**Hand-over note: drainage contractor, site visit**

They clear sludge from pump stations, culverts and large pipes. Today people go in with shovels and suction lances, and their insurer wants that stopped. They need a tracked sludge removal crawler, driven remotely from the street, that loosens the deposit and pumps it up.

**Size and handling**
- It goes down level on a crane, through hatches of 2.0 x 0.55 m. The hook takes 350 kg.
- It works in culverts 600 mm high with its lights stowed.
- A dead machine is pulled out by steel rope.

**Work**
- It drives at 3 to 12 m/min.
- It clears at least 400 mm a pass, down to the concrete.
- The cutting end rises at least 150 mm with 20 kg of sludge on it.
- The pump delivers 3 bar, and up to 50 m³/h at low head. Slurry has up to 40 % solids and 20 mm stones.
- The operator needs light, and a camera view from at least 1.0 m up where there is headroom.
- If power is cut, nothing may drop or run away.

**Environment**
- Outdoor and wet, with sewage and grit. IP68, to 30 m of water. It is hosed down after use.

**What it connects to (they own these)**
- Street power station: oil at 16 MPa and 50 L/min; 24 V, 10 A, with RS-485 and video in one cable. Its stop button cuts both.
- Oil hoses with ISO 7241 A couplings: 1/2 inch socket for pressure, 1/2 inch plug for return, 1/4 inch socket for leakage.
- A 3 inch slurry hose with a cam-and-groove coupler.

**Business**
- About 60 a year, built to order.
- Build cost aim: €30,000 without station and hoses.

**Design reasoning**

## What the water, the grip and the oil supply set

- **Depth:** 30 m of water is 2.9 bar. With the pump's 3 bar on top, its seals see 5.9 bar, so I buy seals for 10 bar.
- **Drag:** it ends when the tracks slip. For a machine of up to 285 kg at a grip of 0.8: 285 x 9.81 x 0.8 = 2,240 N.
- **Oil:** pump 33.3, auger 8.9 and tracks 2 x 3.4 L/min make 49 of the 50 available. A moving cylinder pair borrows 2.4 from the tracks.

## Six choices that shape the machine

| Question | Chosen | Why the other loses |
|---|---|---|
| Pump power | Hydraulic gear motor | Electric: 18 N m x 356 rad/s = 6.4 kW, or 267 A at 24 V; we have 10 A |
| Valves | On board | At the station, six functions and a drain need 13 long hoses, not three |
| Pump's place | On the head, behind the auger | In the hull it needs a bending suction hose, where solids settle |
| Auger drive | Motor inside the drums | A chain case at one end leaves an uncut strip ahead of a track; the motor's tube leaves only 58 mm without flights, between the tracks, where a wedge splits the sludge |
| Track drive | Orbital motor, direct | A planetary drive adds cost for torque we don't need, though 3 m/min may yet call for a gear stage; a pin can lock either |
| Head suspension | Four-bar | On one pivot the head, pump and riser tip by the full 31°; here by 14° |

## Tracks that shed dirt

Two 110 mm rubber tracks stand 304 apart. Ground pressure is 285 x 9.81 / (2 x 110 x 720) = 0.018 MPa. Sprocket teeth push dirt out through holes in the track.

The track's centre line is only 7 mm outside the motor's mounting face, so the motor's own bearings carry the pull. At 400 N m the 10 x 8 key presses with 25,000 N / (35 x 3) = 238 MPa. Grade 304 yields at about 205, so the sprocket hub is hardened 420.

Idlers and rollers are acetal on steel hubs, because acetal swells and would lose a bearing's fit.

## A head that hangs and does not float

Per radian of arm, the blades move 326 mm forward. Drag would therefore pull a floating head under. The lift valve lets the head sink by its weight until three scraper blades touch, then holds it on shut-in oil. The flights then run 3 mm above the concrete. The outer blades have slots, to be let down as they wear. The middle one has only 17 mm of free skirt behind it, under the pump's throat, which is too little for slots or nuts. Four M6 screws go from behind into its tapped holes, and it is changed when the others are let down.

## An auger sealed against its own sludge

The 260 mm flights have opposite hands and feed to the middle. Between them, a fixed wedge of two bent sheets on the hangers' rims splits the sludge ahead of the motor's tube. A load at the flights' outer end puts 2,240 N x 0.121 m = 271 N m on its support. A double-row 3209 bearing is there for that, its life still to be worked out; the motor shaft gives only torque, through a sliding key. Two pressure seals guard each bearing.

The grate is rolled about the auger's axis, 3 mm off the tips, with twenty 20 x 20 openings that a flight wipes each turn. At 50 m³/h the slurry passes them at 0.0139 / 0.00785 = 1.8 m/s.

## A pump that passes what the grate passes

The impeller is 132 mm and turns at 3,400 r/min: tip speed 23.5 m/s, u²/2g = 28 m. With a head coefficient of 1.0 to 1.1 that is 28 to 31 m. About 25 mm lie between vanes, and just over 20 mm round the rim at the tongue. Back vanes relieve the lower bearing. Two mechanical seals with oil between them let the pump draw air. Shims reset the gap over the wear plate.

## What each axis needs and gets

| Axis | Needs | Gets |
|---|---|---|
| Each track | 1,120 N x 0.124 m = 139 N m | 300 N m |
| Auger | 2,240 N x 0.13 m = 291 N m | 300, peak 360 N m |
| Lift, raising | (70 + 20) kg x 9.81 x 0.34 m = 300 N m | 900 N m rated |
| Lift, holding | 300 + 2,240 x 0.326 = 1,030 N m | 2 x 3.92 kN x 0.1015 m x 1.477 = 1,175 N m |
| Mast | 15 kg x 9.81 x 0.6 m = 88 N m | 185 N m |
| Pump | At 30 m³/h: 0.0083 m³/s x 300,000 Pa / 356 = 7 N m, plus losses | 18 N m; to be tested |

## A wet hull with one dry pod

The hull floods and drains through slots, so it needs no seals. Valves with potted coils stand in it. The driver board is kept dry, in an acetal pod; water pressure pushes its lid shut. Coils, lamps and camera draw 3.6 + 1.7 + 0.25 = 5.6 A.

Lamps and a dome camera ride on a folding mast. A lug at the tail takes the rope. Four eyes lift the machine: with the whole 2,800 N straight up on one, its 12 mm crank bends to 33,600 / 933 = 36 of 205 MPa. A leaning sling leg bends it more, by an amount to be worked out.

## Materials and processes at 60 a year

The cost aim rules out tooling, except for two foundry patterns: a spiral volute or curved vanes from solid would be mostly chips.

| Pieces | Material | Process, and what it asks |
|---|---|---|
| Hull, deck, frames, covers, lift gear, hood, grate, wedge, drums, mast | 304 | Laser, brake, rolls, sawn or bent tube, TIG; flat outlines, 0.3 mm play in welded holes |
| Pins, hubs, posts, seal housings | 304 | Turned |
| Wheel axles | 304 | Turned, ground undersize, chromed 0.02 mm a side |
| Sprockets, auger hubs, pump shaft, blades | 420, hardened | Turned or laser-cut; ground where they fit |
| Idlers, rollers, pod | Acetal | Turned from rod |
| Volute | Ductile iron | Sand cast; 2° draft inside, two turned faces |
| Impeller | 42CrMo4, hardened | Sand cast, turned, bore ground |
| Wear plate | 450 HB steel | Laser |
| Driver board | FR4 | Board line, four layers |

Bought: tracks, motors, cylinders, valve bank, bearings, seals, bronze bushes, hoses, couplings, lamps, camera, wet-mate connectors, lifting sling.

## Hoses that follow the head

Hoses bend to 3.6 diameters; 16 mm hose gets 58 mm against its limit of 50. Those from the valves to the head leave by a rubber-edged hatch and pass between the lift towers; the pump motor's drain hose runs over the deck. Hoses to the pump motor and the lift cylinders' bases end in swivel nuts and are joined last. The umbilical's lead, with both plugs moulded on, is pressed sideways into a slotted conduit.

## Building and servicing it

1. Weld and passivate the hull, frames, head and mast.
2. Build each track unit and bolt it to the hull.
3. Fit valves, the pod from below, then the deck.
4. Fit the mast and towers; pin on the finished head.
5. Join the hoses and add the covers.

With the cover off and the track slack, a bottom roller drops out when its outer screw is eased. A grease gun reaches the auger bearings through either of two plugged holes in each drum.

## Check against the brief

| Target | Verdict |
|---|---|
| Hatch 2.0 x 0.55 m | Met without hoses: 1.70 m long, about 1.76 with the head raised; 472 mm wide; with the slurry hose coupled: to be tested |
| 600 mm culvert | Met at about 540 over the slurry hose, head down and mast folded; head raised: to be tested |
| 350 kg | 250 kg estimated, 285 at most; to be weighed |
| Level on the hook | To be tested; the weight lies near the front eyes, so the machine needs a four-leg chain sling, not in the model yet, whose rear legs are longer, and are set at the first lift |
| Rope recovery | Met for 2,240 N: the tail plate behind the lug bends to 2,240 x 172 / 4 / 768 = 125 MPa; suction of deep sludge to be tested |
| 3 to 12 m/min | 12 to be tested, while no cylinder moves: 12,000 / 780 = 15.4 r/min, x 0.2 L = 3.1 of the 3.4 L/min, the rest being a guess at leakage; 3 in doubt: it needs 3.8 r/min, and orbital motors commonly run unevenly below about 10, so a low-speed motor or a gear stage must be found |
| 400 mm pass | Missed near the wedge's ends, to be tested between them: 442 over the flights, but none runs in the middle 58 mm, which alone would leave 384. From 41 to 190 mm above the floor the wedge splits 44 mm of that strip into the flights: 384 + 44 = 428 mm. Toward its ends, 5 and 212 mm up, it narrows to 9 mm: 384 + 9 = 393 mm, though the middle blade scrapes the lowest 21 mm. What stands beside the wedge, 7 to 25 mm on each side, must crumble; as 393 falls short, cutters for it have to be worked out |
| Clean to concrete | To be tested: the outer blades alone would scrape only 128 mm a side, so a third, low blade fills the room between them, under the pump's mouth: 2 x 128 + 167 = 423 mm; sludge may pack ahead of it, under the grate. Round pipes missed: straight blades don't reach the invert, so curved ones must be drawn for the contractor's pipe sizes |
| Raise 150 mm with 20 kg | Met at the auger, with 182; not surely at the scraper blades behind it, with 151, as the lift swings to 31°; at 30° the blades would rise only about 146. Its cylinders are then 256 long and shut at 255, and play or a millimetre more length can take the rest, so they must shut shorter; clearances and stroke end are to be tested |
| 3 bar; 50 m³/h; 40 % solids | 3 bar missed, flow and solids to be tested; 28 to 31 m leaves no margin, as 3 bar is 30.6 m. With a tenth in hand for losses and solids, the impeller must grow to 132 x √(1.1 x 30.6 / 28) = 145 mm, and the volute with it; torque, and room between the tracks and between the lift's levers, to be worked out |
| 20 mm stones | Missed: the grate's openings are exactly 20 mm, so such a stone can stick, and the tongue leaves hardly more; both must widen, the tongue the most, by amounts to be worked out with the larger pump |
| IP68, 30 m | To be tested submerged |
| Oil and 24 V supply | Current met: 5.6 of 10 A; flow to be tested, as the 49 L/min include guessed leakage, and any more must come off the auger's speed; pressure to be tested, as the pump motor takes at least 2π x 18 / 9 = 12.6 of the 16 MPa |
| Given couplings | Met: 1/2 inch plug and socket, 1/4 inch plug, 3 inch cam-and-groove adaptor |
| Light, and a view from 1.0 m | Met with the mast up: two lamps, camera at 1.14 m; folded, missed: no light ahead, and the camera sees nothing below its own rim, 422 mm up |
| Nothing drops or runs away | Load-holding valves hold head and mast; tracks missed without a lock, and to be tested with one |
| €30,000 | Not costed; served by direct track drives, laser-cut plate and only two patterns |

Weak spots I accept or must close:
- **Valve bank:** I allow 334 x 84 x 70 mm and 9.5 kg. Banks with these functions tend to be twice as wide and 20 kg. That would fill the hull's 172 mm, so a real bank must be chosen and the hull drawn round it.
- **No track lock:** motor leakage may let it creep on a slope. The travel motors end 4 mm apart, which leaves no room for brakes, so a spring-applied, oil-released pin must catch one of the six windows in each sprocket hub and hold at least the 139 N m at which its track slips. Creep then ends within 780 / 6 = 130 mm; the pin's room beside the motor has to be worked out.
- **Folded mast:** its lamps and camera point at the roof. A fixed camera with its own lamp, on a lift tower, must look ahead in their place, so the 5.6 A stands. Its place, clear of arms and hoses, and the way of its leads to the pod have to be worked out.
- **Floor following:** the head does not follow the floor by itself, so dips keep their sludge; a way to sense the floor has to be worked out.
- **Pump and tracks:** they pass within an estimated 4 mm at the lift's lower end. The larger pump would strike there, so the lift must stop higher; that end lies below the floor, where no work is asked.
- **Pump bearing:** its life drops sharply when throttled; the least flow it may run at has to be worked out.
- **Plate edges:** breaking them on long plates is bench work.
- **Sewer gas:** lamps, camera, coils and board have no explosion rating; the contractor must name the zone, and they must be bought or made to suit.

## No track locks yet, and too small a pump

The model that follows doesn't have the changes still called for above. Track locks, tower camera, the larger pump with its grate and the lift's higher lower stop all hold up its release, as do the other open points.

design.py (build123d, millimetres) builds the pieces and their assembly, and ends with product, the parts list, where each made piece names the folder of its shop programs. Its other words: bodies: what moves as one, the first standing still; joins: how the copies of a body hold; joints: a tree, each at 0 in the pose drawn; stops: copies that meet at the end of a range; loops: pins that close a linkage; couples: gears, screws, belts and cables; rolls: how it runs on the floor; cables: drawn only; order: each copy with the way it comes from, and how far; show: about six seconds of the product at work; along: threaded on before the wire is fixed; slings: cloth or cord fast to two bodies; yearly: how many are made in a year; spec: the ratings, loads, sizes and flows of such a product; drives: what moves each axis; tools: tool points with their payload. Part 1 of 5:

FILE: design.py
"""Tracked sludge removal crawler: two rubber tracks, a lifting auger head with its slurry pump, and a folding lamp mast.

x runs forward from the idler axis, z up from the floor. A size named *_W is a distance from the centre plane.
Upright plates are drawn in (x, z) of the machine; turned pieces stand on their own z axis.
"""
import math
from functools import cache

from build123d import *


RIGHT, LEFT = SIDES = (-1, 1)
CLEAR = {3: 3.4, 6: 6.6, 8: 9, 10: 11, 12: 13.5}  # clearance holes
CORE = {3: 2.5, 6: 5, 8: 6.8, 10: 8.5, 12: 10.2, 16: 14}  # tap drills
SLIP = 0.3  # play of a piece that is welded into a cut hole
CORD, GROOVE_DEEP, GROOVE_WIDE = 2, 1.55, 3  # radial O-rings: the cord is squeezed by 22 %
EDGE = 0.5  # broken edges and lead-ins
BRUSHED = 0.3  # broken edges of plates that are too long for the tumbler
GREASE_WAY = 3
TIGHT, BALL_TIGHT, SOFT_TIGHT = 0.02, 0.01, 0.08  # interference: m6 and N7 seats, k5 seats of ball bearings, acetal and rubber

# Rubber tracks
WHEELBASE, AXLE_Z, TRACK_W, TRACK_WIDE = 720, 145, 152, 110
TRACK_PITCH, TRACK_LINKS, TRACK_IN, TRACK_OUT = 60, 37, 113, 132
DRIVE = (-WHEELBASE, AXLE_Z)
TEETH, TOOTH_ROOT, TOOTH_TIP, RING_T, RING_BORE, RING_PCD = 13, TRACK_IN, 129, 15, 168, 192
GUIDE_GAP, GUIDE_WIDE, GUIDE_HIGH = 48, 12, 13

# Track frames
INNER_W, INNER_T, FRAME_GAP, OUTER_T, FRAME_R = 103, 6, 85, 6, 88
OUTER_W = INNER_W + INNER_T + FRAME_GAP
FRAME_NOSE, FRAME_TAIL = -40, -585
POSTS = [(-562, 178), (-440, 100), (-280, 100), (-220, 205)]
POST_D, POST_PAD, POST_FOOT = 28, 12, 22
ROLLER_D, WHEEL_HUB_D, WHEEL_PLAY, WHEEL_TREAD = 80, 52, 2, 46
WHEEL_COLLAR, WHEEL_CLIP = (58, 3), (49, 2.15, 2)  # the hub's collar; DIN 471 52: groove, its width, the ring's thickness
ROLLER_WEB, IDLER_WEB = (68, 40), (196, 28)  # diameter and width, inside the rim
ROLLER_DROP = TRACK_IN - ROLLER_D / 2
ROLLERS = [(x, AXLE_Z - ROLLER_DROP) for x in (-520, -360, -200)] + [(-420, AXLE_Z + ROLLER_DROP)]
AXLE_D, AXLE_SHOULDER, AXLE_SEAT, AXLE_TAP, AXLE_GREASE_WAY = 20, 25, 22, 22, 5
AXLE_CHROME = 0.02  # a side
AXLE_GROUND = AXLE_D + BALL_TIGHT - 2 * AXLE_CHROME  # the chrome brings the seat up to k5
AXLE_LONG = FRAME_GAP - 1  # axles and fork are screwed to the outer plate, and stay clear of the inner one
FORK_T, FORK_HIGH, FORK_BACK, FORK_BRIDGE, FORK_CLAMP, FORK_TRAVEL = 8, 56, -140, 15, -90, (-25, 10)
ADJUSTER_X, ADJUSTER_T, ADJUSTER_LONG, ADJUSTER_W = -215, 20, 110, OUTER_W - FRAME_GAP / 2
SLIDE_D, SLIDE_SLOT, SLIDE_LONG = 16, 16.5, FRAME_GAP - AXLE_LONG + INNER_T + 0.5
MOTOR_W, MOTOR_PLATE_D, MOTOR_PLATE_T, MOTOR_POST_D, MOTOR_POST_FOOT, MOTOR_POST_TAP = 145, 164, 12, 22, 12, 19
MOTOR_POST_R, MOTOR_POST_ANGLES = 67, (52, 128, 232, 308)
SPROCKET_W, SPROCKET_LONG, SPROCKET_BOSS, SPROCKET_PILOT, SPROCKET_FLANGE, WASHER_T = 152, 49, 6, 7.5, 10, 6
GUSSET_T, GUSSET_DEEP, GUSSET_FRONT = 6, 24, -562

# Orbital motors: SAE A two-bolt flange, G 1/2 ports, DIN 6885 keys
SAE_PILOT, SAE_HOLES, SAE_FLANGE_T = 82.55, 106.4, 18
PORT_FACE, PORT_SIDE, TRAVEL_PORTS = 50, 18, (-39, -70)
TRAVEL_SHAFT, TRAVEL_KEY, TRAVEL_KEY_AT = 32, (10, 8, 45, 5), 30.5  # key: width, height, length, depth in the shaft
AUGER_SHAFT, AUGER_SHAFT_W, AUGER_KEY, AUGER_KEY_W = 25, 141, (8, 7, 50, 4), 114
HUB_KEYWAY, IMPELLER_KEYWAY = 3.3, 2.8  # depths in the hub
G12, G14 = (21, 1.814), (13.2, 1.337)  # pipe threads: diameter, pitch

# Covers and lifting eyes
COVER_W, COVER_T, COVER_R = 210, 4, 101
COVER_SCREWS = [(-545, 107), (-525, 198), (-318, 198), (-108, 198)]
SPACER_D, SPACER_WALL = 22, 6
EYES, EYE_Z, EYE_R, EYE_HOLE, EYE_T, EYE_BEND = (-660, -60), 312, 28, 24, 10, 15
EYE_TOP_R, EYE_WAIST, EYE_SLOT = 24, 276, 8  # the eye tapers from its waist up, round an oblong hole
EYE_SCREWS = [(-26, 214), (26, 214), (0, 180)]
EYE_LINE = [(5, 164), (5, 236), (17, 268), (17, EYE_Z + EYE_R)]
BRACKET_T, BRACKET_EDGE = COVER_W - OUTER_W - OUTER_T, 13

# Hull and deck
HULL_W, HULL_T, FLOOR_T, FLOOR_Z, FLOOR_BEND = 86, 5, 3, 68, 4
DRAIN_WIDE, DRAIN_LONG, DRAINS, SIDE_DRAINS, SIDE_DRAIN_W = 26, 130, (-740, -680, -620, -565), (-445, -285), 62
HULL_WINDOW, HULL_WINDOW_SIZE = (-95, 160), (180, 110, 25)  # saves weight where the inner frame plate shields it
DECK_Z, DECK_T, DECK_W, DECK_FRONT, DECK_REAR, DECK_BEND = 303, 5, 160, 45, -840, 6.5
DECK_TOP = DECK_Z + DECK_T
TAIL_X, TAIL_T, TAIL_LOW, TAIL_HIGH = -900, 8, 195, 332
FLOOR_LINE = [(-834, 222), (-834, 140), (-778, FLOOR_Z - FLOOR_T / 2), (-22, FLOOR_Z - FLOOR_T / 2), (34, 130), (34, DECK_Z - 4)]
COAMING_W, COAMING_TOP, COAMING_X = 176, 352, (-662, -115)
DECK_LINE = [(s * (COAMING_W - DECK_T / 2), z) for s, z in ((-1, COAMING_TOP), (-1, DECK_Z + DECK_T / 2), (1, DECK_Z + DECK_T / 2), (1, COAMING_TOP))]
HATCH_X, HATCH_W, HATCH_R, EDGING_T, EDGING_GRIP = (-700, -130), 60, 25, 1.5, 5
HAND_HOLE_X, HAND_HOLE_W, HOSE_SLOT = (-110, 10), 48, 34
BLOCK, BLOCK_LONG = 20, 36
BLOCK_W = HULL_W - BLOCK / 2
DECK_SCREWS, TOWER_SCREWS, TOWER_SCREW_W = (-800, -600, -400, -200), (-85, 10), 142
RAIL_D, RAIL_W, RAIL_Z, RAIL_X, RAIL_BEND, RAIL_LEG = 12, 192, 331, (-640, -138), 18, 42
OUTLET_Z, PIPE_D, PIPE_WALL, OUTLET_X = 364, 76.1, 3, (-950, -790)  # 3 inch slurry pipe
COUPLINGS = [(-165, 246), (-124, 282), (-165, 316)]  # (y, z) of pressure, return and case drain, staggered for fingers
BULKHEAD_NUT, BULKHEAD_GAP, BULKHEAD_GRIP, ELBOW_RISE = 8, 2, 11, 27
CONDUIT_D, CONDUIT_WALL, CONDUIT_X, CONDUIT_W, CONDUIT_RUN, CONDUIT_BEND, CONDUIT_DROP, CONDUIT_FALL = 16, 3, -775, 115, 56, 32, 84, 35
CONDUIT_SLOT = 6.5

# Head lift: a four-bar on each side, worked by a cylinder on the lever's crank
CYLINDER_PIN, KNEE, ARM_PIN, LEVER_PIN, HEAD_TOP, HEAD_FOOT = (-75, 350), (263, 343), (150, 403), (190, 243), (370, 246), (312, 42)
CHEEK_T, CHEEK_IN_W, CHEEK_OUT_W, FOOT_T = 8, 56, 160, 8
CHEEK = [(-105, DECK_TOP), (66, DECK_TOP), (95, 294), (178, 208), (222, 240), (177, 322), (175, 424), (134, 424), (90, 372), (-105, 372)]
CHEEK_RIB, RIB_WIDE = [(-15, 324), (122, 320), (170, 264)], 12
ARM_W, ARM_T = 114, 10
ARM_BACK, ARM_BELLY = [(ARM_PIN[0], 421), (316, 412)], [(289, 364), (ARM_PIN[0], 383)]
CYLINDER_W, PLATE_T = 87, 6
CRANK_W, LIMB_W, LIMB_T, LIMB_WIDE = (70, 98), (128, 148), 8, 36
CRANK_LINE, LIMB_LINE = [LEVER_PIN, (193, 292), KNEE], [LEVER_PIN, (270, 56), HEAD_FOOT]
LIMB_RIB = (44, 190)  # from the lever's pin, along the outer limb
HUB_D, BOSS_R, LEVER_HUB_D, LEVER_BOSS_R = 30, 22, 35, 25
PIVOT_HUB, FOOT_HUB, MAST_HUB = 94, 30, 47
PIVOT_HUB_W, FOOT_HUB_W = CHEEK_IN_W + CHEEK_T + 1, LIMB_W[0] - 1
PIN_D, PIN_PLAY, BUSH_D, BUSH_LONG = 16, 0.05, 22, 16
PIN_HOLE = PIN_D + 0.25  # in the two lugs of a weldment
FLAG_T, FLAG_R, FLAG_ARM = 4, 15, 26
LONG_PIN, MEDIUM_PIN, SHORT_PIN, LEVER_PIN_LONG, LEVER_PIN_HEAD, LEVER_PIN_HEAD_D = 118, 54, 39, 118, 14, 35
CLIP_AT = CHEEK_OUT_W + CHEEK_T - CHEEK_IN_W + 0.3
FLAG_TURN = {ARM_PIN: 222, CYLINDER_PIN: 0, KNEE: 216, HEAD_TOP: 258, HEAD_FOOT: -15}
LIFT_CYLINDER = dict(tube=42, closed=255, stroke=110, barrel=223, base_eye=44, rod_eye=20)
LIFT_SWING = (-10, 31)  # of the arms
BORE, ROD, PISTON, CYLINDER_BASE = 32, 20, 26, 34

# Hood
HOOD_W, HOOD_T, HOOD_BEND = 215, 4, 5
FLANGE_X, FLANGE_T, FLANGE_Z, FLANGE_HOLE_Z, FLANGE_HOLES = 545, 8, (296, 332), 320, (-165, -60, 60, 165)
ROOF, ROOF_SLOPE = (418, 254), math.radians(21)
ROOF_RUN = FLANGE_X - FLANGE_T - HOOD_T / 2 * math.sin(ROOF_SLOPE) - ROOF[0]  # the roof's edge butts on the flange
HOOD_LINE = [(398, 4), (381, 65), (381, 161), (ROOF[0], 208), ROOF, (ROOF[0] + ROOF_RUN, ROOF[1] + ROOF_RUN * math.tan(ROOF_SLOPE))]
HOOD_RIB, RIB_T = [(FLANGE_X - FLANGE_T, 324), (397, 268), (371, 205), (357, 150), (360, 68), (385, 3)], 8
HOOD_RIB_W = (HOOD_W - RIB_T, 80)  # the inner ribs lead the auger's load from its hangers to the lugs
LUG_T, ARM_LUG_W, FOOT_LUG_W = 8, (102, 128), (118, 158)
VISOR_R, VISOR_END, LIP_T, LIP_HIGH, VISOR_RIB_W = 170, 45, 6, 26, (3, HOOD_W - RIB_T)
MOUTH_W, MOUTH_Z, THROAT_W, THROAT_Z, THROAT_REAR = 58, (28, 130), 60, 20, 179
GRATE_T, GRATE_GAP, GRATE_ARC, GRATE_RUN, GRATE_W, GRATE_CHEEK_W = 6, 3, (174, 234), 49, 82, 76  # round the auger, then straight up to the hood
GRATE_OPENING, GRATE_CORNER, GRATE_COLUMNS, GRATE_ROWS = 20, 3, (38, 64), range(180, 225, 11)  # from the centre plane, and degrees round the auger
GRATE_EAR_W, GRATE_EAR, GRATE_SCREW_W, GRATE_SCREW_UP = 120, 56, 107, (30, 60)  # up the hood, from its lowest fold
BLADE_W, BLADE_T, BLADE_HIGH, BLADE_WEAR, BLADE_HOLES, BLADE_HOLE_UP = (84, 212), 8, 57, 10, (106, 190), 26
MIDDLE_BLADE, MIDDLE_HOLES, MIDDLE_HOLE_UP = (167, 22), (-48, -16, 16, 48), 8  # width and height; it fills the room between the other two, under the grate's floor

# Auger
AUGER, AUGER_W, DRUM_D, DRUM_WALL, DRUM_IN_W = (545, 133), 225, 180, 3, 26
FLIGHT_R, FLIGHT_T, FLIGHT_PITCH, FLIGHT_STEP, FLIGHTS, FLIGHT_START, FLIGHT_W = 130, 4, 128, 45, 12, -70, 221
FLIGHT_TILT = math.degrees(math.atan(FLIGHT_PITCH / (math.pi * (FLIGHT_R + DRUM_D / 2))))
DISC_W, DISC_T, DISC_PCD, DISC_PILOT = 146, 6, 58, 38
DRUM_RING_W, DRUM_RING_T, DRUM_RING_GAP, DRUM_PORT_HOLE, DRUM_PORT_LONG, DRUM_PLUG_LONG = 30, 4, 1.5, 27, 13, 10
HANGER_W, TUBE_D, TUBE_BORE, TUBE_W, TUBE_PCD, TUBE_TAP = 15, 160, 136, 80, 148, 16
HANGER_TOE_UP, HANGER_TOE = 53, (424, 197)  # up the hood's slanted panel, and the corner over the grate
HANGER_R = TUBE_D / 2 + 12
WEDGE_TIP, WEDGE_W, WEDGE_EDGE, WEDGE_AT, WEDGE_ARC = 128, 22, 4.5, -26, 128  # radius, half width, and a sheet's width along the axis; the arc's middle and length in degrees
TUBE_RELIEF = (148, -52, 52)  # diameter, from and to: the wall is thick only at the ends, for the screws
CARRIER_W, CARRIER_PILOT, CARRIER_FLANGE, CARRIER_D, CARRIER_TAP = 72, 8, 20, 120, 15
AUGER_BEARING, BEARING_AT = (45, 85, 30.2), 13  # bearing 3209, and its place from the motor's flange
AUGER_SEAL, SEALS_AT, NIPPLE_AT = (80, 100, 7), (52, 60), 49
HUB_CLIP, CARRIER_CLIP = (42.5, 1.85, 1.75), (88.5, 3.15, 3)  # DIN 471 45 and DIN 472 85: groove, its width, the ring's thickness
HUB_AT, HUB_TAP, HUB_FLOAT = 7, 17, 0.1
HUB_PLUG_D, HUB_PLUG_DEEP = 34, DISC_W + DISC_T - AUGER_SHAFT_W
DOWEL_D, DOWEL_LONG = 6, 20
PIPE_LEAN, PIPE_HOLE, PIPE_LONG, PIPE_COLLAR = 111, 28, 121, 27  # oil pipes to the auger motor

# Slurry pump, on its own axis; z = 0 is the wear plate's face
PUMP, PUMP_LEAN = (250, 84), 30
VOLUTE_R, VOLUTE_GROWTH, VOLUTE_WALL, VOLUTE_ROOM, VOLUTE_HIGH, DRAFT = 89, 3, 6, 44, 54, 2  # the spiral grows by each quarter turn
VOLUTE_FLARE = 25  # and by this in its last
RISER_X, RISER_BORE, RISER_SCREW_Y, RISER_FLANGE_T = 105, 70, 65, 6
RISER_LONG, SPOUT_LONG, SPOUT_TURN = 157, 95, 25
VOLUTE_LUG_AT, VOLUTE_LUG_ANGLES, VOLUTE_LUG = 100, (80, 132, 180, 228, 280), 11  # the outer two stay ahead of the tracks, the others between them
INLET_D, WEAR_T, SEAT_T, SEAT_FRONT = 80, 6, 10, 139.5
IMPELLER_R, VANES, VANE_T, VANE_GAP, SHROUD_Z, IMPELLER_HUB_D, IMPELLER_HUB_Z = 66, 4, 7, 1, (30, 37), 38, (14, 40)
VANE_LINE = [(33, 0), (47, -33), (62, -72)]  # radius and angle
BACK_VANES, BACK_VANE_R, BACK_VANE_T, BACK_VANE_GAP = 8, (33, 65), 6, 2  # the gap is to the volute's cast roof
BACK_VANE_TOP = VOLUTE_ROOM - BACK_VANE_GAP
IMPELLER_STOCK = 2.5  # on the casting's turned faces
PUMP_SHAFT, PUMP_KEY, PUMP_KEY_Z, PUMP_SHAFT_TOP, TANG, SHIM = 20, (6, 6, 20, 3.5), 27, 151, 8, (28, 1)
PUMP_BEARING, PUMP_BEARING_Z = (25, 52, 15), (98, 125)  # bearing 6205-2RS
PUMP_SEAL_D, PUMP_SEAL_Z, SEAL_SEAT_T, SEAL_HEAD = 42, (57, 86), 7, (38, 16)  # the two pairs of faces
SEAL_CLIP, SEAL_ROOM, SEAL_SHOULDER = (23.9, 1.3, 1.2), 56, (32, 3)  # DIN 471 25
CASING_PILOT, CASING_D, OIL_ROOM, OIL_PLUG_Z, HOUSING_SPIGOT = 76, 116, 76, 73, 8
HOUSING_FLANGE, HOUSING_TOP, HOUSING_PCD, GEAR_MOTOR_PCD, GEAR_MOTOR_LONG, HOUSING_TAP = 96, 154, 100, 68, 77, 16
GEAR_MOTOR_PORTS, GEAR_MOTOR_DRAIN = [(0, -19), (0, 19)], (-24, 0)

# Slurry hose
HOSE_D, HOSE_ROOT_D, HOSE_BORE, HOSE_RIB, CUFF = 86, 83, 80, 12, 55
HOSE_TAIL, BARB_D, BARB_PITCH, BARBS = 60, 78.5, 8, 3
HOSE_ARCH = [(60, 434), (-50, 476), (-175, 494), (-322, 481), (-470, 448), (-638, 398)]

# Oil hoses are of the compact kind, for 21 MPa: DN10 and DN6 to SAE 100R17, which bend to 50 and 38, and thermoplastic DN5 to SAE 100R7, which bends to 25
DN10, DN6, DN5, LEAD, LOOM, PIGTAIL = 16, 12, 10, 7, 8, 4  # outside diameters
GUARD_T, GUARD_WIDE, GUARD_PITCH, GUARD_LONG, GUARD_X, GUARD_W, GUARD_Z = 1.5, 9, 12, 192, -165, 21, 388  # the wrap on the pump's two hoses

# Lamp mast
MAST_PIN, MAST_BASE, MAST_ROD = (-205, 423), (-305, 383), (-690, 368)
MAST_W, MAST_PLATE_W, MAST_CHEEK_W, MAST_CHEEK_T, MAST_GAP, STAND_T = 150, (127, 167), 115, 10, 50, 8
TRAY_Z, TRAY_T, MAST_TOP, MAST_DEEP, STRAP_T = 338, 8, 438, 28, 4
BUFFER, BUFFER_D, BUFFER_TAP = (-728, 144), 30, 10  # the folded mast rests on two of these
MAST_CHEEK = [(-400, DECK_TOP), (-166, DECK_TOP), (-186, 444), (-220, 444), (-322, 398), (-400, 345)]
MAST_SCREWS = [(x, 362) for x in (-288, -254, -220)]
STUD_FOOT, STUD_BEVEL, STUD_TIP, STUD_TAP = 20, 4, 12, 16
MAST_CYLINDER = dict(tube=46, closed=384, stroke=135, barrel=298, base_eye=47, rod_eye=33)
MAST_SWING = 85
HOOP_D, HOOP_WALL, HOOP_BEND, HOOP_X, HOOP_Z = 25, 2, 50, (-830, -670), 428
HOOP_W = MAST_PLATE_W[0] - HOOP_D / 2
LAMP, CAMERA, LAMP_SCREW, LAMP_HIGH = (-790, 153), (-925, 125), 17, 64
FLAG_TURN[MAST_ROD] = 140

# Valves and electrics in the hull
BANK_X, BANK_LONG, BANK_W, BANK_HIGH, BANK_PORT_W = -532, 334, 42, 70, 24
BANK_PITCH, LARGE_PITCH, SPOOL_PITCH = 32, 40, 46  # of small ports, from a large port to the next, and of the spools: a spanner fits each hose end
BANK_SCREWS = [(BANK_X + x, y) for x in (20, BANK_LONG - 40) for y in (-24, 24)]
POD_X, POD_D, POD_BORE, POD_HIGH, POD_FLOOR, POD_PCD, POD_TAP, LID_T = -115, 150, 124, 84, 16, 137, 17, 10
BOARD_D, BOARD_T, BOARD_PCD, BOARD_TURN, STANDOFF, LID_SOCKET_PCD = 118, 1.6, 104, 90, 6, 76
O_RING, HEADER_HIGH, LOOP_R = (118, 3), 10, 53
BELLY_T, BELLY_SCREWS = 3, [(x, s * BLOCK_W) for s in SIDES for x in (-62, 62)]


# Helpers
def polar(r, angle, at=(0, 0)):
    return (at[0] + r * math.cos(math.radians(angle)), at[1] + r * math.sin(math.radians(angle)))


def circle_of(d, count, start=0):
    return [polar(d / 2, start + 360 * k / count) for k in range(count)]


def heading(a, b):
    return math.degrees(math.atan2(b[1] - a[1], b[0] - a[0]))


def flag_screw(pin):
    return polar(FLAG_ARM, FLAG_TURN[pin], pin)


def outline(points, r=0):
    """A polygon with its corners rounded, by one radius or by one for each corner."""
    with BuildSketch() as shape:
        with BuildLine():
            Polyline(*points, close=True)
        make_face()
        for point, radius in zip(points, r if isinstance(r, tuple) else [r] * len(points)):
            if radius:
                fillet(shape.vertices().sort_by_distance((*point, 0))[0], radius)
    face = shape.face()
    return face if face.normal_at().Z > 0 else -face


def wrap(*circles):
    """The outline of a taut band round circles (x, y, r), which are given anticlockwise."""
    pairs = list(zip(circles, circles[1:] + circles[:1]))
    normals = [heading(a, b) - math.degrees(math.acos((a[2] - b[2]) / math.dist(a[:2], b[:2]))) for a, b in pairs]
    with BuildSketch() as shape:
        with BuildLine():
            for (a, b), normal, after in zip(pairs, normals, normals[1:] + normals[:1]):
                Line(polar(a[2], normal, a), polar(b[2], normal, b))
                CenterArc(b[:2], b[2], normal, (after - normal) % 360)
        make_face()
    return shape.face()


def strip(line, wide, bend):
    """A band of even width along a line with rounded corners: a folded sheet's section, or a cranked link."""
    with BuildSketch() as shape:
        with BuildLine():
            FilletPolyline(*line, radius=bend + wide / 2)
        trace(line_width=wide)
    face = shape.face()
    return face if face.normal_at().Z > 0 else -face


def corners(sketch):
    """The vertices at which a sketch's outline has a kink."""
    def ways(v):
        return [edge % t for edge in sketch.edges() for t in (0, 1) if (edge @ t - v.center()).length < 0.01]

    return [v for v in sketch.vertices() if ways(v)[0].cross(ways(v)[1]).length > 0.01]


def brush(sheet, thick, edge):
    """Breaks the cut edges of outline and windows, on both faces of the flat or folded sheet that is open. With no edge it stays as the laser leaves it."""
    def is_square(cut):
        first, second = (face.normal_at(cut @ 0.5) for face in sheet.faces() if cut in face.edges())
        return abs(first.dot(second)) < 0.7

    if edge:
        chamfer([cut for cut in sheet.edges() if not cut.is_closed and abs(cut.length - thick) > 0.01 and is_square(cut)], edge)


def holes(points, d):
    """Round holes in the sketch that is open."""
    for x, y in points:
        add(Pos(x, y) * Face(Wire.make_circle(d / 2)), mode=Mode.SUBTRACT)


def drilled(points, z, d, depth, way=-1, core=None):
    """Blind holes from the face at z, as solids to take away; a tapped hole runs on at its core size."""
    steps = [(0, 0), (d / 2, 0), (d / 2, depth)]
    if core:
        steps += [(core / 2, depth), (core / 2, depth + d * 0.4)]
    r, end = steps[-1]
    steps += [(0, end + r * math.tan(math.radians(31)))]
    hole = Solid.revolve(Face(Wire.make_polygon([(r, 0, way * h) for r, h in steps])), 360, Axis.Z)
    return [Pos(x, y, z) * hole for x, y in points]


def tapped(points, z, m, depth, way=-1):
    return drilled(points, z, m, depth, way, CORE[m])


def stepped(start, *steps, bore=False, edge=EDGE):
    """The line (r, z) of a turned outside or bore: steps of (diameter, up to z), with every standing corner broken."""
    line, z = [], start
    for k, (d, end) in enumerate(steps):
        r, inward = d / 2, 1 if bore else -1
        stands = [not 0 <= n < len(steps) or (steps[n][0] - d) * inward > 2 * edge for n in (k - 1, k + 1)]
        line += [(r + inward * edge, z), (r, z + edge)] if stands[0] else [(r, z)]
        line += [(r, end - edge), (r + inward * edge, end)] if stands[1] else [(r, end)]
        z = end
    return line


def section(outside, bore=None):
    """Half the section of a turned piece, in the plane XZ."""
    bore = bore or []
    top = [] if bore and bore[-1][1] == outside[-1][1] else [(0, outside[-1][1])] + [(0, z) for _, z in bore[-1:]]
    foot = [] if bore and bore[0][1] == outside[0][1] else [(0, z) for _, z in bore[:1]] + [(0, outside[0][1])]
    return Face(Wire.make_polygon([(r, 0, z) for r, z in outside + top + bore[::-1] + foot]))


def ring_groove(d, z, inside=False):
    """The groove for an O-ring that seals on the diameter d: (diameter of its bottom, from z, to z)."""
    return (d + 2 * GROOVE_DEEP * (1 if inside else -1), z - GROOVE_WIDE / 2, z + GROOVE_WIDE / 2)


def groove_room(groove, d):
    """What a groove takes out of a turned face of diameter d."""
    bottom, low, high = groove
    return Solid.revolve(Face(Wire.make_polygon([(r, 0, z) for r, z in ((bottom / 2, low), (d / 2, low), (d / 2, high), (bottom / 2, high))])), 360, Axis.Z)


def keyway(shaft, key, over=HUB_KEYWAY):
    """The section of a hub's keyway, toward +x."""
    return Pos((shaft / 2 + over) / 2, 0) * Face.make_rect(shaft / 2 + over, key[0])


def keyseat(shaft, key, z):
    """The pocket for a key in a shaft, toward +x."""
    with BuildPart() as pocket:
        with BuildSketch(Plane.YZ.offset(shaft / 2 - key[3])):
            with Locations((0, z)):
                SlotOverall(key[2], key[0], rotation=90)
        extrude(amount=key[1])
    return pocket.part


UP = (Align.CENTER, Align.CENTER, Align.MIN)
DOWN = (Align.CENTER, Align.CENTER, Align.MAX)
MOTOR_POSTS = [polar(MOTOR_POST_R, a) for a in MOTOR_POST_ANGLES]
SAE_BOLTS = [(0, s * SAE_HOLES / 2) for s in SIDES]
VOLUTE_LUGS = [polar(VOLUTE_LUG_AT + VOLUTE_GROWTH * a / 90, a) for a in VOLUTE_LUG_ANGLES]
RISER_LUGS = [(RISER_X, s * RISER_SCREW_Y) for s in SIDES]


# Hull and deck
def motor_window():
    """Lets a travel motor through with its port elbows."""
    with BuildSketch() as window:
        with Locations(DRIVE):
            Circle(53)
            with Locations((50, 0)):
                RectangleRounded(96, 78, 10)
    return window.sketch


ELBOW_X = TAIL_X + BULKHEAD_NUT + BULKHEAD_GAP


def hose_slot(grown=0):
    """The way in for the supply hoses, from the top edge of the hull's side."""
    with BuildSketch() as slot:
        with Locations((ELBOW_X + ELBOW_RISE, DECK_Z)):
            SlotCenterToCenter(2 * (DECK_Z - COUPLINGS[0][1]), HOSE_SLOT + 2 * grown, rotation=90)
    return slot.sketch


def make_hull_side(edge=BRUSHED):
    with BuildPart() as plate:
        with BuildSketch():
            add(outline([(TAIL_X, DECK_Z), (TAIL_X, TAIL_LOW), (-842, TAIL_LOW), (-842, 138), (-782, 58), (-18, 58), (42, 128), (42, DECK_Z)], (0, 0, 8, 12, 12, 12, 12, 0)))
            add([hose_slot(), motor_window()], mode=Mode.SUBTRACT)
            with Locations(HULL_WINDOW):
                RectangleRounded(*HULL_WINDOW_SIZE, mode=Mode.SUBTRACT)
            holes(POSTS, CLEAR[12])
        extrude(amount=HULL_T)
        brush(plate, HULL_T, edge)
    return plate.part


def make_hull_floor(edge=BRUSHED):
    with BuildPart() as floor:
        extrude(strip(FLOOR_LINE, FLOOR_T, FLOOR_BEND), amount=HULL_W, both=True)
        with BuildSketch(Plane.XZ.offset(-FLOOR_Z)):
            with Locations(*BANK_SCREWS):
                Circle(CLEAR[8] / 2)
            with Locations((POD_X, 0)):
                Circle(POD_D / 2 + 2)
                with Locations(*BELLY_SCREWS):
                    Circle(CLEAR[10] / 2)
            with Locations(*[(x, 0) for x in DRAINS]):  # the hull floods; it empties, and is hosed out, by these slots
                SlotOverall(DRAIN_LONG, DRAIN_WIDE, rotation=90)
            with Locations(*[(x, s * SIDE_DRAIN_W) for x in SIDE_DRAINS for s in SIDES]):
                SlotOverall(DRAIN_LONG, DRAIN_WIDE)
        extrude(amount=FLOOR_T, mode=Mode.SUBTRACT)
        brush(floor, FLOOR_T, edge)
    return floor.part


def make_belly_plate():
    """The pod stands on it, and comes out of the hull with it."""
    with BuildPart() as plate:
        with BuildSketch():
            RectangleRounded(POD_D + 16, 2 * (HULL_W - 1), 8)
            holes(BELLY_SCREWS, CLEAR[10])
            holes(POD_SCREWS, CLEAR[6])
        extrude(amount=BELLY_T)
    return plate.part


def make_deck_block():
    with BuildPart() as block:
        Box(BLOCK_LONG, BLOCK, BLOCK, align=DOWN)
        Hole(10 / 2)
    return block.part


def make_tail_plate():
    with BuildPart() as plate:
        with BuildSketch():
            wing = 19 - COUPLINGS[0][0]
            add(outline([(104, TAIL_LOW - 6), (104, TAIL_HIGH), (-wing, TAIL_HIGH), (-wing, COUPLINGS[0][1] - 20), (-104, TAIL_LOW - 6)], 10))
            with Locations((0, OUTLET_Z - 20)):
                SlotCenterToCenter(40, PIPE_D + 26, rotation=90)
            holes([(0, OUTLET_Z)], PIPE_D + SLIP)
            holes(COUPLINGS[:2], G12[0] + 0.5)
            holes(COUPLINGS[2:], G14[0] + 0.5)
        extrude(amount=TAIL_T)
    return plate.part


def make_tow_lug():
    with BuildPart() as lug:  # takes the tether's steel rope
        with BuildSketch():
            add(outline([(0, -36), (0, 36), (-62, 22), (-62, -22)], (0, 0, 18, 18)))
            holes([(-35, 0)], 22)
        extrude(amount=10)
    return lug.part


OUTLET_LONG = OUTLET_X[1] - OUTLET_X[0] - HOSE_TAIL


def make_outlet_pipe():
    with BuildPart() as pipe:
        Cylinder(PIPE_D / 2, OUTLET_LONG, align=UP)
        Hole(PIPE_D / 2 - PIPE_WALL)
    return pipe.part


OUTLET_SOCKET = 14
OUTLET_ADAPTOR = ([(45.25, 0), (45.75, 0.5), (45.75, 40), (41.5, 44.25), (41.5, 51.75), (45.75, 56), (45.75, 68), (43.75, 70)],
                  stepped(0, (PIPE_D + SLIP, OUTLET_SOCKET), (RISER_BORE, 70), bore=True))


def make_outlet_adaptor():
    with BuildPart() as adaptor:  # 3 inch cam-and-groove adaptor, A-A-59326, with a welding socket
        revolve(section(*OUTLET_ADAPTOR), Axis.Z)
    return adaptor.part


def hatch(grown=0):
    """The opening over the valve bank and the travel motors' ports, by which hoses and cables come up through the deck; it is long in y."""
    with BuildSketch() as shape:
        RectangleRounded(2 * (HATCH_W + grown), HATCH_X[1] - HATCH_X[0] + 2 * grown, HATCH_R + grown)
    return shape.sketch


def make_deck(edge=BRUSHED):
    """Drawn with its section in the plane XY and its length along z."""
    with BuildPart() as deck:
        extrude(Pos(0, 0, COAMING_X[0]) * strip(DECK_LINE, DECK_T, DECK_BEND), amount=COAMING_X[1] - COAMING_X[0])
        top = Plane.XZ.offset(-DECK_TOP)
        with BuildSketch(top):
            with Locations((0, (DECK_FRONT + DECK_REAR) / 2)):
                RectangleRounded(2 * DECK_W, DECK_FRONT - DECK_REAR, 12)
        extrude(amount=DECK_T)
        with BuildSketch(top):
            with Locations((0, sum(HATCH_X) / 2)):
                add(hatch())
            with Locations((0, sum(HAND_HOLE_X) / 2)):
                RectangleRounded(2 * HAND_HOLE_W, HAND_HOLE_X[1] - HAND_HOLE_X[0], HATCH_R)  # a hand reaches the pod's plugs here
            with Locations(*[(s * BLOCK_W, x) for s in SIDES for x in DECK_SCREWS + TOWER_SCREWS]):
                Circle(CLEAR[10] / 2)
        extrude(amount=DECK_T, mode=Mode.SUBTRACT)
        with BuildSketch(Plane.YZ):
            with Locations(*[(RAIL_Z, x) for x in RAIL_X]):
                Circle((RAIL_D + 2 * SLIP) / 2)
        extrude(amount=COAMING_W, both=True, mode=Mode.SUBTRACT)
        brush(deck, DECK_T, edge)
    return deck.part


def make_side_rail():
    half = (RAIL_X[1] - RAIL_X[0]) / 2
    with BuildPart() as rail:
        with BuildLine() as path:
            FilletPolyline((-half, -RAIL_LEG), (-half, 0), (half, 0), (half, -RAIL_LEG), radius=RAIL_BEND)
        with BuildSketch(Plane((-half, -RAIL_LEG, 0), z_dir=(0, 1, 0))):
            Circle(RAIL_D / 2)
        sweep(path=path.line)
    return rail.part


def make_conduit():
    """Slotted from end to end: the umbilical's lead, with both its moulded plugs on, is pressed in from the side."""
    with BuildPart() as conduit:
        with BuildLine() as path:
            FilletPolyline((0, 0), (CONDUIT_RUN + CONDUIT_BEND, 0), (CONDUIT_RUN + CONDUIT_BEND, CONDUIT_BEND + CONDUIT_DROP), radius=CONDUIT_BEND)
        with BuildSketch(Plane.YZ):
            Circle(CONDUIT_D / 2)
            Circle(CONDUIT_D / 2 - CONDUIT_WALL, mode=Mode.SUBTRACT)
            Rectangle(CONDUIT_SLOT, CONDUIT_D, align=(Align.CENTER, Align.MAX), mode=Mode.SUBTRACT)
        sweep(path=path.line)
    return conduit.part


# Track units: all but the covers and the lifting eyes lies behind the covers
def frame_cutouts(notch, slots):
    """What both plates of a track frame have: the rollers' notches, the fork's slots (x, width) and two windows."""
    with BuildSketch() as cuts:
        with Locations(*[(x, z + math.copysign(10, z - AXLE_Z)) for x, z in ROLLERS]):
            SlotCenterToCenter(20, notch, rotation=90)  # the load seats a roller; with its outer screw eased it drops out
        for x, wide in slots:
            with Locations((x + sum(FORK_TRAVEL) / 2, AXLE_Z)):
                SlotCenterToCenter(FORK_TRAVEL[1] - FORK_TRAVEL[0], wide)
        with Locations((ADJUSTER_X - 54, AXLE_Z + 4)):
            RectangleRounded(102, 56, 8)  # a spanner reaches the adjuster here
        with Locations((-420, AXLE_Z + 10)):
            RectangleRounded(160, 58, 20)
    return cuts.sketch


def make_inner_frame_plate(edge=BRUSHED):
    with BuildPart() as plate:
        with BuildSketch():
            with Locations(((FRAME_NOSE - WHEELBASE) / 2, AXLE_Z)):
                SlotCenterToCenter(WHEELBASE + FRAME_NOSE, 2 * FRAME_R)
            add([frame_cutouts(SLIDE_SLOT, [(0, SLIDE_SLOT)]), motor_window()], mode=Mode.SUBTRACT)
            with Locations((FRAME_R / 2, AXLE_Z)):
                Rectangle(FRAME_R, SLIDE_SLOT, mode=Mode.SUBTRACT)  # the fork comes out forward with its inner screw in place
            holes(POSTS, POST_FOOT + SLIP)
            holes([(DRIVE[0] + x, DRIVE[1] + z) for x, z in MOTOR_POSTS], MOTOR_POST_FOOT + SLIP)
        extrude(amount=INNER_T)
        brush(plate, INNER_T, edge)
    return plate.part


def make_outer_frame_plate(edge=BRUSHED):
    with BuildPart() as plate:
        with BuildSketch():
            add(wrap((FRAME_NOSE, AXLE_Z, FRAME_R), (FRAME_TAIL + 25, AXLE_Z + FRAME_R - 25, 25), (FRAME_TAIL + 25, AXLE_Z - FRAME_R + 25, 25)))
            add(frame_cutouts(CLEAR[10], [(0, CLEAR[10]), (FORK_CLAMP, CLEAR[8])]), mode=Mode.SUBTRACT)
            holes(POSTS, CLEAR[12])
            holes(COVER_SCREWS, 8 + SPACER_WALL + SLIP)
            holes(FRONT_EYE_SCREWS, 10 + SPACER_WALL + SLIP)
        extrude(amount=OUTER_T)
        brush(plate, OUTER_T, edge)
    return plate.part


POST_LONG = POST_PAD + INNER_T + FRAME_GAP
FRAME_POST = stepped(0, (POST_FOOT, POST_PAD + INNER_T), (POST_D, POST_LONG)), [(CLEAR[12] / 2, 0), (CLEAR[12] / 2, POST_LONG)]


def make_frame_post():
    with BuildPart() as post:
        revolve(section(*FRAME_POST), Axis.Z)
    return post.part


MOTOR_POST_LONG = MOTOR_W - INNER_W
MOTOR_POST = stepped(0, (MOTOR_POST_FOOT, INNER_T), (MOTOR_POST_D, MOTOR_POST_LONG))


def make_motor_post():
    with BuildPart() as post:
        revolve(section(MOTOR_POST), Axis.Z)
        add(tapped([(0, 0)], MOTOR_POST_LONG, 10, MOTOR_POST_TAP), mode=Mode.SUBTRACT)
    return post.part


def make_frame_gusset():
    """Carries the track's pull from a motor post into both plates, round the sprocket; drawn in (x, w)."""
    post, low = DRIVE[0] + MOTOR_POSTS[0][0] + MOTOR_POST_D / 2, INNER_W + INNER_T
    neck = low + GUSSET_DEEP
    with BuildPart() as gusset:
        extrude(outline([(post, low), (GUSSET_FRONT, low), (GUSSET_FRONT, OUTER_W), (FRAME_TAIL, OUTER_W), (FRAME_TAIL - 10, neck), (post, neck)], (0, 0, 0, 0, 6, 0)), amount=GUSSET_T)
    return gusset.part


SPACER_LONG = COVER_W - OUTER_W
FRONT_EYE_SCREWS = [(EYES[1] + x, z) for x, z in EYE_SCREWS]


def spacer_line(m):
    return stepped(0, (m + SPACER_WALL, OUTER_T), (SPACER_D, SPACER_LONG))


def spacer(m):
    with BuildPart() as part:
        revolve(section(spacer_line(m)), Axis.Z)
        Hole(m / 2)
    return part.part


def make_cover_spacer():
    return spacer(8)


def make_eye_spacer():
    return spacer(10)


SLIDE_SLEEVE = stepped(0, (SLIDE_D, SLIDE_LONG)), stepped(0, (CLEAR[10], SLIDE_LONG), bore=True)


def make_slide_sleeve():
    """Under an axle's inner screw. It reaches through the inner plate, so that screw stays tight and draws no plate in."""
    with BuildPart() as sleeve:
        revolve(section(*SLIDE_SLEEVE), Axis.Z)
    return sleeve.part


def make_adjuster_block():
    with BuildPart() as block:
        Box(FRAME_GAP, 50, ADJUSTER_T, align=UP)
        Hole(16 / 2)
    return block.part


def make_fork_leg():
    with BuildPart() as leg:
        with BuildSketch():
            with Locations((FORK_BACK / 2, 0)):
                Rectangle(-FORK_BACK, FORK_HIGH)
            Circle(FORK_HIGH / 2)
            holes([(0, 0)], CLEAR[10])
            holes([(FORK_CLAMP, 0)], 8)
        extrude(amount=FORK_T)
    return leg.part


FORK_GAP = AXLE_LONG - 2 * FORK_T


def make_fork_bridge():
    with BuildPart() as bridge:
        Box(FORK_GAP, FORK_HIGH - 12, FORK_BRIDGE, align=UP)
    return bridge.part


WHEEL_BEARING, WHEEL_SEAL, WHEEL_WAIST = (AXLE_D, 42, 12), (AXLE_D, 47, 7), 37  # bearing 6004


def wheel_hub_lines(gap, web):
    """The hub fills the gap between its plates, which shield the seals and keep them in. Each bearing and each seal stands on a shoulder of its own."""
    half, seat, (collar, thick) = gap / 2 - WHEEL_PLAY, gap / 2 - AXLE_SEAT, WHEEL_COLLAR
    back, bearing, seal = half - EDGE - WHEEL_SEAL[2], WHEEL_BEARING[1] - TIGHT, WHEEL_SEAL[1] - SOFT_TIGHT
    return (stepped(-half, (WHEEL_HUB_D, -web[1] / 2 - thick), (collar, -web[1] / 2), (WHEEL_HUB_D, half)),
            stepped(-half, (seal, -back), (bearing, -seat), (WHEEL_WAIST, seat), (bearing, back), (seal, half), bore=True))


def wheel_clip_groove(web):
    return (WHEEL_CLIP[0], web[1] / 2, web[1] / 2 + WHEEL_CLIP[1])


def wheel_hub(gap, web):
    """Of steel, so that bearings and seals keep their fit when it is warm and wet. The acetal wheel sits on its knurl, between the collar and a circlip."""
    with BuildPart() as part:
        revolve(section(*wheel_hub_lines(gap, web)), Axis.Z)
        add(groove_room(wheel_clip_groove(web), WHEEL_HUB_D + 1), mode=Mode.SUBTRACT)
    return part.part


def make_roller_hub():
    return wheel_hub(AXLE_LONG, ROLLER_WEB)


def make_idler_hub():
    return wheel_hub(FORK_GAP, IDLER_WEB)


def wheel_lines(d, web):
    """Collar and circlip lie inside the rim, clear of the track's guide horns."""
    tread, (recess, wide) = WHEEL_TREAD / 2, web
    return stepped(-tread, (d, tread), edge=1.5), stepped(-tread, (recess, -wide / 2), (WHEEL_HUB_D - SOFT_TIGHT, wide / 2), (recess, tread), bore=True)


def make_roller():
    with BuildPart() as roller:
        revolve(section(*wheel_lines(ROLLER_D, ROLLER_WEB)), Axis.Z)
    return roller.part


IDLER_HOLES, IDLER_HOLE_D = circle_of(140, 6), 40


def make_idler():
    with BuildPart() as idler:
        revolve(section(*wheel_lines(2 * TRACK_IN, IDLER_WEB)), Axis.Z)
        with Locations(*IDLER_HOLES):
            Hole(IDLER_HOLE_D / 2)  # sludge falls out here
    return idler.part


def axle_line(long, stock=0):
    seat = AXLE_GROUND + 2 * stock
    return stepped(-long / 2, (seat, AXLE_SEAT - long / 2), (AXLE_SHOULDER, long / 2 - AXLE_SEAT), (seat, long / 2))


def axle(long):
    """Seats and seal lands are ground and hard chromed. Grease goes in by the outer screw's hole, fills the wheel and purges its seals."""
    with BuildPart() as part:
        revolve(section(axle_line(long)), Axis.Z)
        for end in SIDES:
            add(tapped([(0, 0)], end * long / 2, 10, AXLE_TAP, -end), mode=Mode.SUBTRACT)
        Hole(AXLE_GREASE_WAY / 2)
        with Locations(Rot(0, 90, 0)):
            Cylinder(GREASE_WAY / 2, AXLE_SHOULDER, align=UP, mode=Mode.SUBTRACT)
    return part.part


def make_roller_axle():
    return axle(AXLE_LONG)


def make_idler_axle():
    return axle(FORK_GAP)


PILOT_BORE, SUNK_HEAD = SAE_PILOT + 0.05, 22.4
MOTOR_PLATE = [(MOTOR_PLATE_D / 2, 0), (MOTOR_PLATE_D / 2, MOTOR_PLATE_T)], [(PILOT_BORE / 2 + EDGE, 0), (PILOT_BORE / 2, EDGE), (PILOT_BORE / 2, 7), (40, 7), (40, MOTOR_PLATE_T)]


def make_motor_plate():
    with BuildPart() as plate:
        revolve(section(*MOTOR_PLATE), Axis.Z)
        with Locations(*SAE_BOLTS):
            Hole(12 / 2)
        with Locations(*[(x, y, MOTOR_PLATE_T) for x, y in MOTOR_POSTS]):
            CounterSinkHole(CLEAR[10] / 2, SUNK_HEAD / 2, counter_sink_angle=90)
    return plate.part


SPROCKET_HUB = (stepped(0, (60, SPROCKET_BOSS), (RING_BORE - SLIP, SPROCKET_PILOT), (214, SPROCKET_PILOT + SPROCKET_FLANGE), (60, SPROCKET_LONG)),
                stepped(0, (TRAVEL_SHAFT, SPROCKET_LONG), bore=True))
RING_SCREWS, HUB_WINDOWS, HUB_WINDOW_D = circle_of(RING_PCD, 6), circle_of(116, 6, 30), 40


def make_sprocket_hub():
    with BuildPart() as hub:
        revolve(section(*SPROCKET_HUB), Axis.Z)
        extrude(keyway(TRAVEL_SHAFT, TRAVEL_KEY), amount=SPROCKET_LONG, mode=Mode.SUBTRACT)
        with Locations(*RING_SCREWS):
            Hole(8 / 2)
        with Locations(*HUB_WINDOWS):
            Hole(HUB_WINDOW_D / 2)
    return hub.part


def make_sprocket_ring():
    step = 360 / TEETH
    with BuildPart() as ring:
        with BuildSketch() as teeth:
            with BuildLine():
                for a in (180 + k * step for k in range(TEETH)):
                    ThreePointArc(polar(TOOTH_TIP - 3, a - 2.4), polar(TOOTH_TIP, a), polar(TOOTH_TIP - 3, a + 2.4))
                    Line(polar(TOOTH_TIP - 3, a + 2.4), polar(TOOTH_ROOT, a + 6))
                    ThreePointArc(polar(TOOTH_ROOT, a + 6), polar(TOOTH_ROOT, a + step / 2), polar(TOOTH_ROOT, a + step - 6))
                    Line(polar(TOOTH_ROOT, a + step - 6), polar(TOOTH_TIP - 3, a + step - 2.4))
            make_face()
            fillet([v for v in teeth.vertices() if math.hypot(v.X, v.Y) < TOOTH_ROOT + 1], 2)
            holes([(0, 0)], RING_BORE)
            holes(RING_SCREWS, CLEAR[8])
        extrude(amount=RING_T)
    return ring.part


END_WASHER_D, HUB_WASHER_D = 45, 32


def washer_lines(d):
    return stepped(0, (d, WASHER_T)), [(CLEAR[8] / 2, 0), (CLEAR[8] / 2, WASHER_T - 4.5), (9, WASHER_T)]


def make_end_washer():
    with BuildPart() as washer:
        revolve(section(*washer_lines(END_WASHER_D)), Axis.Z)
    return washer.part


def make_hub_washer():
    with BuildPart() as washer:
        revolve(section(*washer_lines(HUB_WASHER_D)), Axis.Z)
    return washer.part


def make_track_cover(edge=BRUSHED):
    with BuildPart() as cover:
        with BuildSketch():
            with Locations((-WHEELBASE / 2, AXLE_Z)):
                SlotCenterToCenter(WHEELBASE, 2 * COVER_R)
            holes(COVER_SCREWS, CLEAR[8])
            holes([(eye + x, z) for eye in EYES for x, z in EYE_SCREWS], CLEAR[10])
        extrude(amount=COVER_T)
        brush(cover, COVER_T, edge)
    return cover.part


def make_lifting_eye():
    """Drawn with its cranked section in the plane XY."""
    (left, high), (right, _), (_, low) = EYE_SCREWS
    with BuildPart() as eye:
        extrude(strip(EYE_LINE, EYE_T, EYE_BEND), amount=2 * EYE_R, both=True)
        with BuildSketch(Plane.ZY):
            add(wrap((left, high, 15), (0, low, 15), (right, high, 15)))
            with Locations((0, (high + EYE_WAIST) / 2)):
                Rectangle(2 * EYE_R, EYE_WAIST - high)
            add(wrap((0, EYE_WAIST, EYE_R), (0, EYE_Z, EYE_TOP_R)))
            with Locations((0, EYE_Z - EYE_SLOT / 2)):
                SlotCenterToCenter(EYE_SLOT, EYE_HOLE, rotation=90, mode=Mode.SUBTRACT)
            holes(EYE_SCREWS, CLEAR[10])
        extrude(amount=EYE_R, both=True, mode=Mode.INTERSECT)
    return eye.part


REAR_EYE_SCREWS, BRACKET_SCREWS = [(EYES[0] + x, z) for x, z in EYE_SCREWS], COVER_SCREWS[:2]

def make_eye_bracket():
    """Lies behind the cover, and takes the rear eye's load past the sprocket into the track frame."""
    back, front, low = REAR_EYE_SCREWS
    with BuildPart() as bracket:
        with BuildSketch():
            add(wrap(*[(*at, BRACKET_EDGE) for at in (*BRACKET_SCREWS, front, back, low)]))
            holes(REAR_EYE_SCREWS, 10)
            holes(BRACKET_SCREWS, CLEAR[8])
            holes(POSTS[:1], 30)  # round a frame bolt's head
        extrude(amount=BRACKET_T)
    return bracket.part


# Head lift
def cheek_outline():
    with BuildSketch() as shape:
        add(outline(CHEEK, (10, 30, 30, 24, 24, 40, 18, 18, 20, 10)))
        holes([CYLINDER_PIN, ARM_PIN, LEVER_PIN], PIN_HOLE)
    return shape.sketch


CHEEK_TAPS = [flag_screw(CYLINDER_PIN), flag_screw(ARM_PIN)]


def make_outer_cheek(edge=BRUSHED):
    with BuildPart() as cheek:
        with BuildSketch():
            add(cheek_outline())
            holes(CHEEK_TAPS, 6)
        extrude(amount=CHEEK_T)
        brush(cheek, CHEEK_T, edge)
    return cheek.part


def make_inner_cheek(edge=BRUSHED):
    with BuildPart() as cheek:
        extrude(cheek_outline(), amount=CHEEK_T)
        brush(cheek, CHEEK_T, edge)
    return cheek.part


def make_cheek_rib():
    with BuildPart() as rib:
        extrude(strip(CHEEK_RIB, RIB_WIDE, 6), amount=CHEEK_T)
    return rib.part


TOWER_WIDE = CHEEK_OUT_W - CHEEK_IN_W - CHEEK_T
TOWER_W, TOWER_X = CHEEK_OUT_W - TOWER_WIDE / 2, sum(TOWER_SCREWS) / 2


def make_tower_foot():
    with BuildPart() as foot:
        with BuildSketch():
            Rectangle(TOWER_SCREWS[1] - TOWER_SCREWS[0] + 30, TOWER_WIDE)
            holes([(x - TOWER_X, w - TOWER_W) for x in TOWER_SCREWS for w in (BLOCK_W, TOWER_SCREW_W)], CLEAR[10])
        extrude(amount=FOOT_T)
    return foot.part


def hub_lines(long, d=HUB_D):
    return stepped(0, (d, long)), stepped(0, (BUSH_D, long), bore=True)


def hub(long, d=HUB_D):
    with BuildPart() as part:
        revolve(section(*hub_lines(long, d)), Axis.Z)
    return part.part


def make_lever_hub():
    return hub(PIVOT_HUB, LEVER_HUB_D)  # carries the cylinder's torque from the cranks to the limbs


def make_pivot_hub():
    return hub(PIVOT_HUB)


def make_foot_hub():
    return hub(FOOT_HUB)


def make_mast_hub():
    return hub(MAST_HUB)


def make_crank_plate():
    with BuildPart() as plate:
        with BuildSketch():
            add(strip(CRANK_LINE, 36, 12))
            with Locations(LEVER_PIN):
                Circle(LEVER_BOSS_R)
            with Locations(KNEE):
                Circle(BOSS_R)
            holes([LEVER_PIN], LEVER_HUB_D + SLIP)
            holes([KNEE], PIN_HOLE)
            holes([flag_screw(KNEE)], 6)
        extrude(amount=PLATE_T)
    return plate.part


def make_lever_limb():
    with BuildPart() as plate:
        with BuildSketch():
            add(strip(LIMB_LINE, LIMB_WIDE, 10))
            with Locations(LEVER_PIN):
                Circle(LEVER_BOSS_R)
            with Locations(HEAD_FOOT):
                Circle(BOSS_R)
            holes([LEVER_PIN], LEVER_HUB_D + SLIP)
            holes([HEAD_FOOT], HUB_D + SLIP)
        extrude(amount=LIMB_T)
    return plate.part


def make_limb_rib():
    with BuildPart() as rib:
        with BuildSketch():
            with Locations((sum(LIMB_RIB) / 2, 0)):
                SlotOverall(LIMB_RIB[1] - LIMB_RIB[0], RIB_WIDE)
        extrude(amount=LIMB_T)
    return rib.part


def make_lift_arm():
    with BuildPart() as arm:
        with BuildSketch():
            add(outline([ARM_PIN, *ARM_BACK, polar(BOSS_R, 24, HEAD_TOP), polar(BOSS_R, 206, HEAD_TOP), *ARM_BELLY], (0, 0, 22, 0, 0, 10, 0)))
            with Locations(ARM_PIN, HEAD_TOP):
                Circle(BOSS_R)
            holes([ARM_PIN], HUB_D + SLIP)
            holes([HEAD_TOP], BUSH_D)
        extrude(amount=ARM_T)
    return arm.part


def pin_line(long):
    return stepped(-long, (PIN_D - PIN_PLAY, 0), edge=1)


def pin(long):
    with BuildPart() as part:
        revolve(section(pin_line(long)), Axis.Z)
    return part.part


def make_long_pin():
    return pin(LONG_PIN)


def make_medium_pin():
    return pin(MEDIUM_PIN)


def make_short_pin():
    return pin(SHORT_PIN)


LEVER_PIN_LINE = stepped(-LEVER_PIN_LONG, (PIN_D - PIN_PLAY, 0), (LEVER_PIN_HEAD_D, LEVER_PIN_HEAD), edge=1)
CLIP_GROOVE = (15.2, -CLIP_AT - 1.1, -CLIP_AT)  # DIN 471, 16 x 1


def make_lever_pin():
    d, low, high = CLIP_GROOVE
    with BuildPart() as part:
        revolve(section(LEVER_PIN_LINE), Axis.Z)
        with BuildSketch(Plane.XY.offset(low)):
            Circle(PIN_D)
            Circle(d / 2, mode=Mode.SUBTRACT)
        extrude(amount=high - low, mode=Mode.SUBTRACT)
    return part.part


def make_pin_flag():
    with BuildPart() as flag:
        with BuildSketch():
            add(wrap((0, 0, FLAG_R), (FLAG_ARM, 0, 9)))
            holes([(0, 0)], PIN_HOLE)
            holes([(FLAG_ARM, 0)], CLEAR[6])
        extrude(amount=FLAG_T)
    return flag.part


SLEEVE_W = CYLINDER_W + LIFT_CYLINDER["base_eye"] / 2 + 0.5
SLEEVE_D, SLEEVE_BORE, SLEEVE_LONG = 25, PIN_D + 0.5, CHEEK_OUT_W - SLEEVE_W - 0.5
PIN_SLEEVE = stepped(0, (SLEEVE_D, SLEEVE_LONG)), stepped(0, (SLEEVE_BORE, SLEEVE_LONG), bore=True)


def make_pin_sleeve():
    with BuildPart() as sleeve:
        revolve(section(*PIN_SLEEVE), Axis.Z)
    return sleeve.part


# Hood
@cache
def hood_section():
    return strip(HOOD_LINE, HOOD_T, HOOD_BEND)


def hood_plane(k, along=0):
    """The plane on the inner face of the hood's panel k, with y up the panel and z toward the auger."""
    slope = heading(*HOOD_LINE[k:k + 2])
    origin = polar(HOOD_T / 2, slope - 90, polar(along, slope, HOOD_LINE[k]))
    return Plane((*origin, 0), x_dir=(0, 0, -1), z_dir=(*polar(1, slope - 90), 0))


def on_hood(k, along):
    return polar(along, heading(*HOOD_LINE[k:k + 2]), HOOD_LINE[k])


PIPE_PLANE = Plane((*AUGER, 0), x_dir=(*polar(1, PIPE_LEAN - 90), 0), z_dir=(*polar(1, PIPE_LEAN), 0))


def make_hood_shell(edge=BRUSHED):
    with BuildPart() as shell:
        extrude(hood_section(), amount=HOOD_W, both=True)
        for k, (low, high) in enumerate([((MOUTH_Z[0] - HOOD_LINE[0][1]), 80), (-20, MOUTH_Z[1] - HOOD_LINE[1][1])]):
            with BuildSketch(hood_plane(k)):  # the pump's mouth runs through the lowest fold
                with Locations((0, (low + high) / 2)):
                    RectangleRounded(2 * MOUTH_W, high - low, 8)
            extrude(amount=3 * HOOD_T, both=True, mode=Mode.SUBTRACT)
        with Locations(hood_plane(0, MIDDLE_HOLE_UP)):
            with Locations(*[(w, 0) for w in MIDDLE_HOLES]):
                Hole(CLEAR[6] / 2, 2 * HOOD_T)
        with Locations(hood_plane(0, BLADE_HOLE_UP)):
            with Locations(*[(s * w, 0) for s in SIDES for w in BLADE_HOLES]):
                Hole(CLEAR[8] / 2, 2 * HOOD_T)
        with Locations(hood_plane(1)):
            with Locations(*GRATE_SCREWS):
                Hole(CLEAR[8] / 2, 2 * HOOD_T)
        with BuildSketch(PIPE_PLANE):
            with Locations(*[(s * PORT_SIDE, 0) for s in SIDES]):
                Circle(PIPE_HOLE / 2 + 1)
        extrude(amount=2 * VISOR_R, mode=Mode.SUBTRACT)
        brush(shell, HOOD_T, edge)
    return shell.part


def fitted(points, r=0):
    """A plate's outline that runs to the middle of the hood's sheet, trimmed to bear on it."""
    return (outline(points, r) - hood_section()).faces().sort_by(SortBy.AREA)[-1]
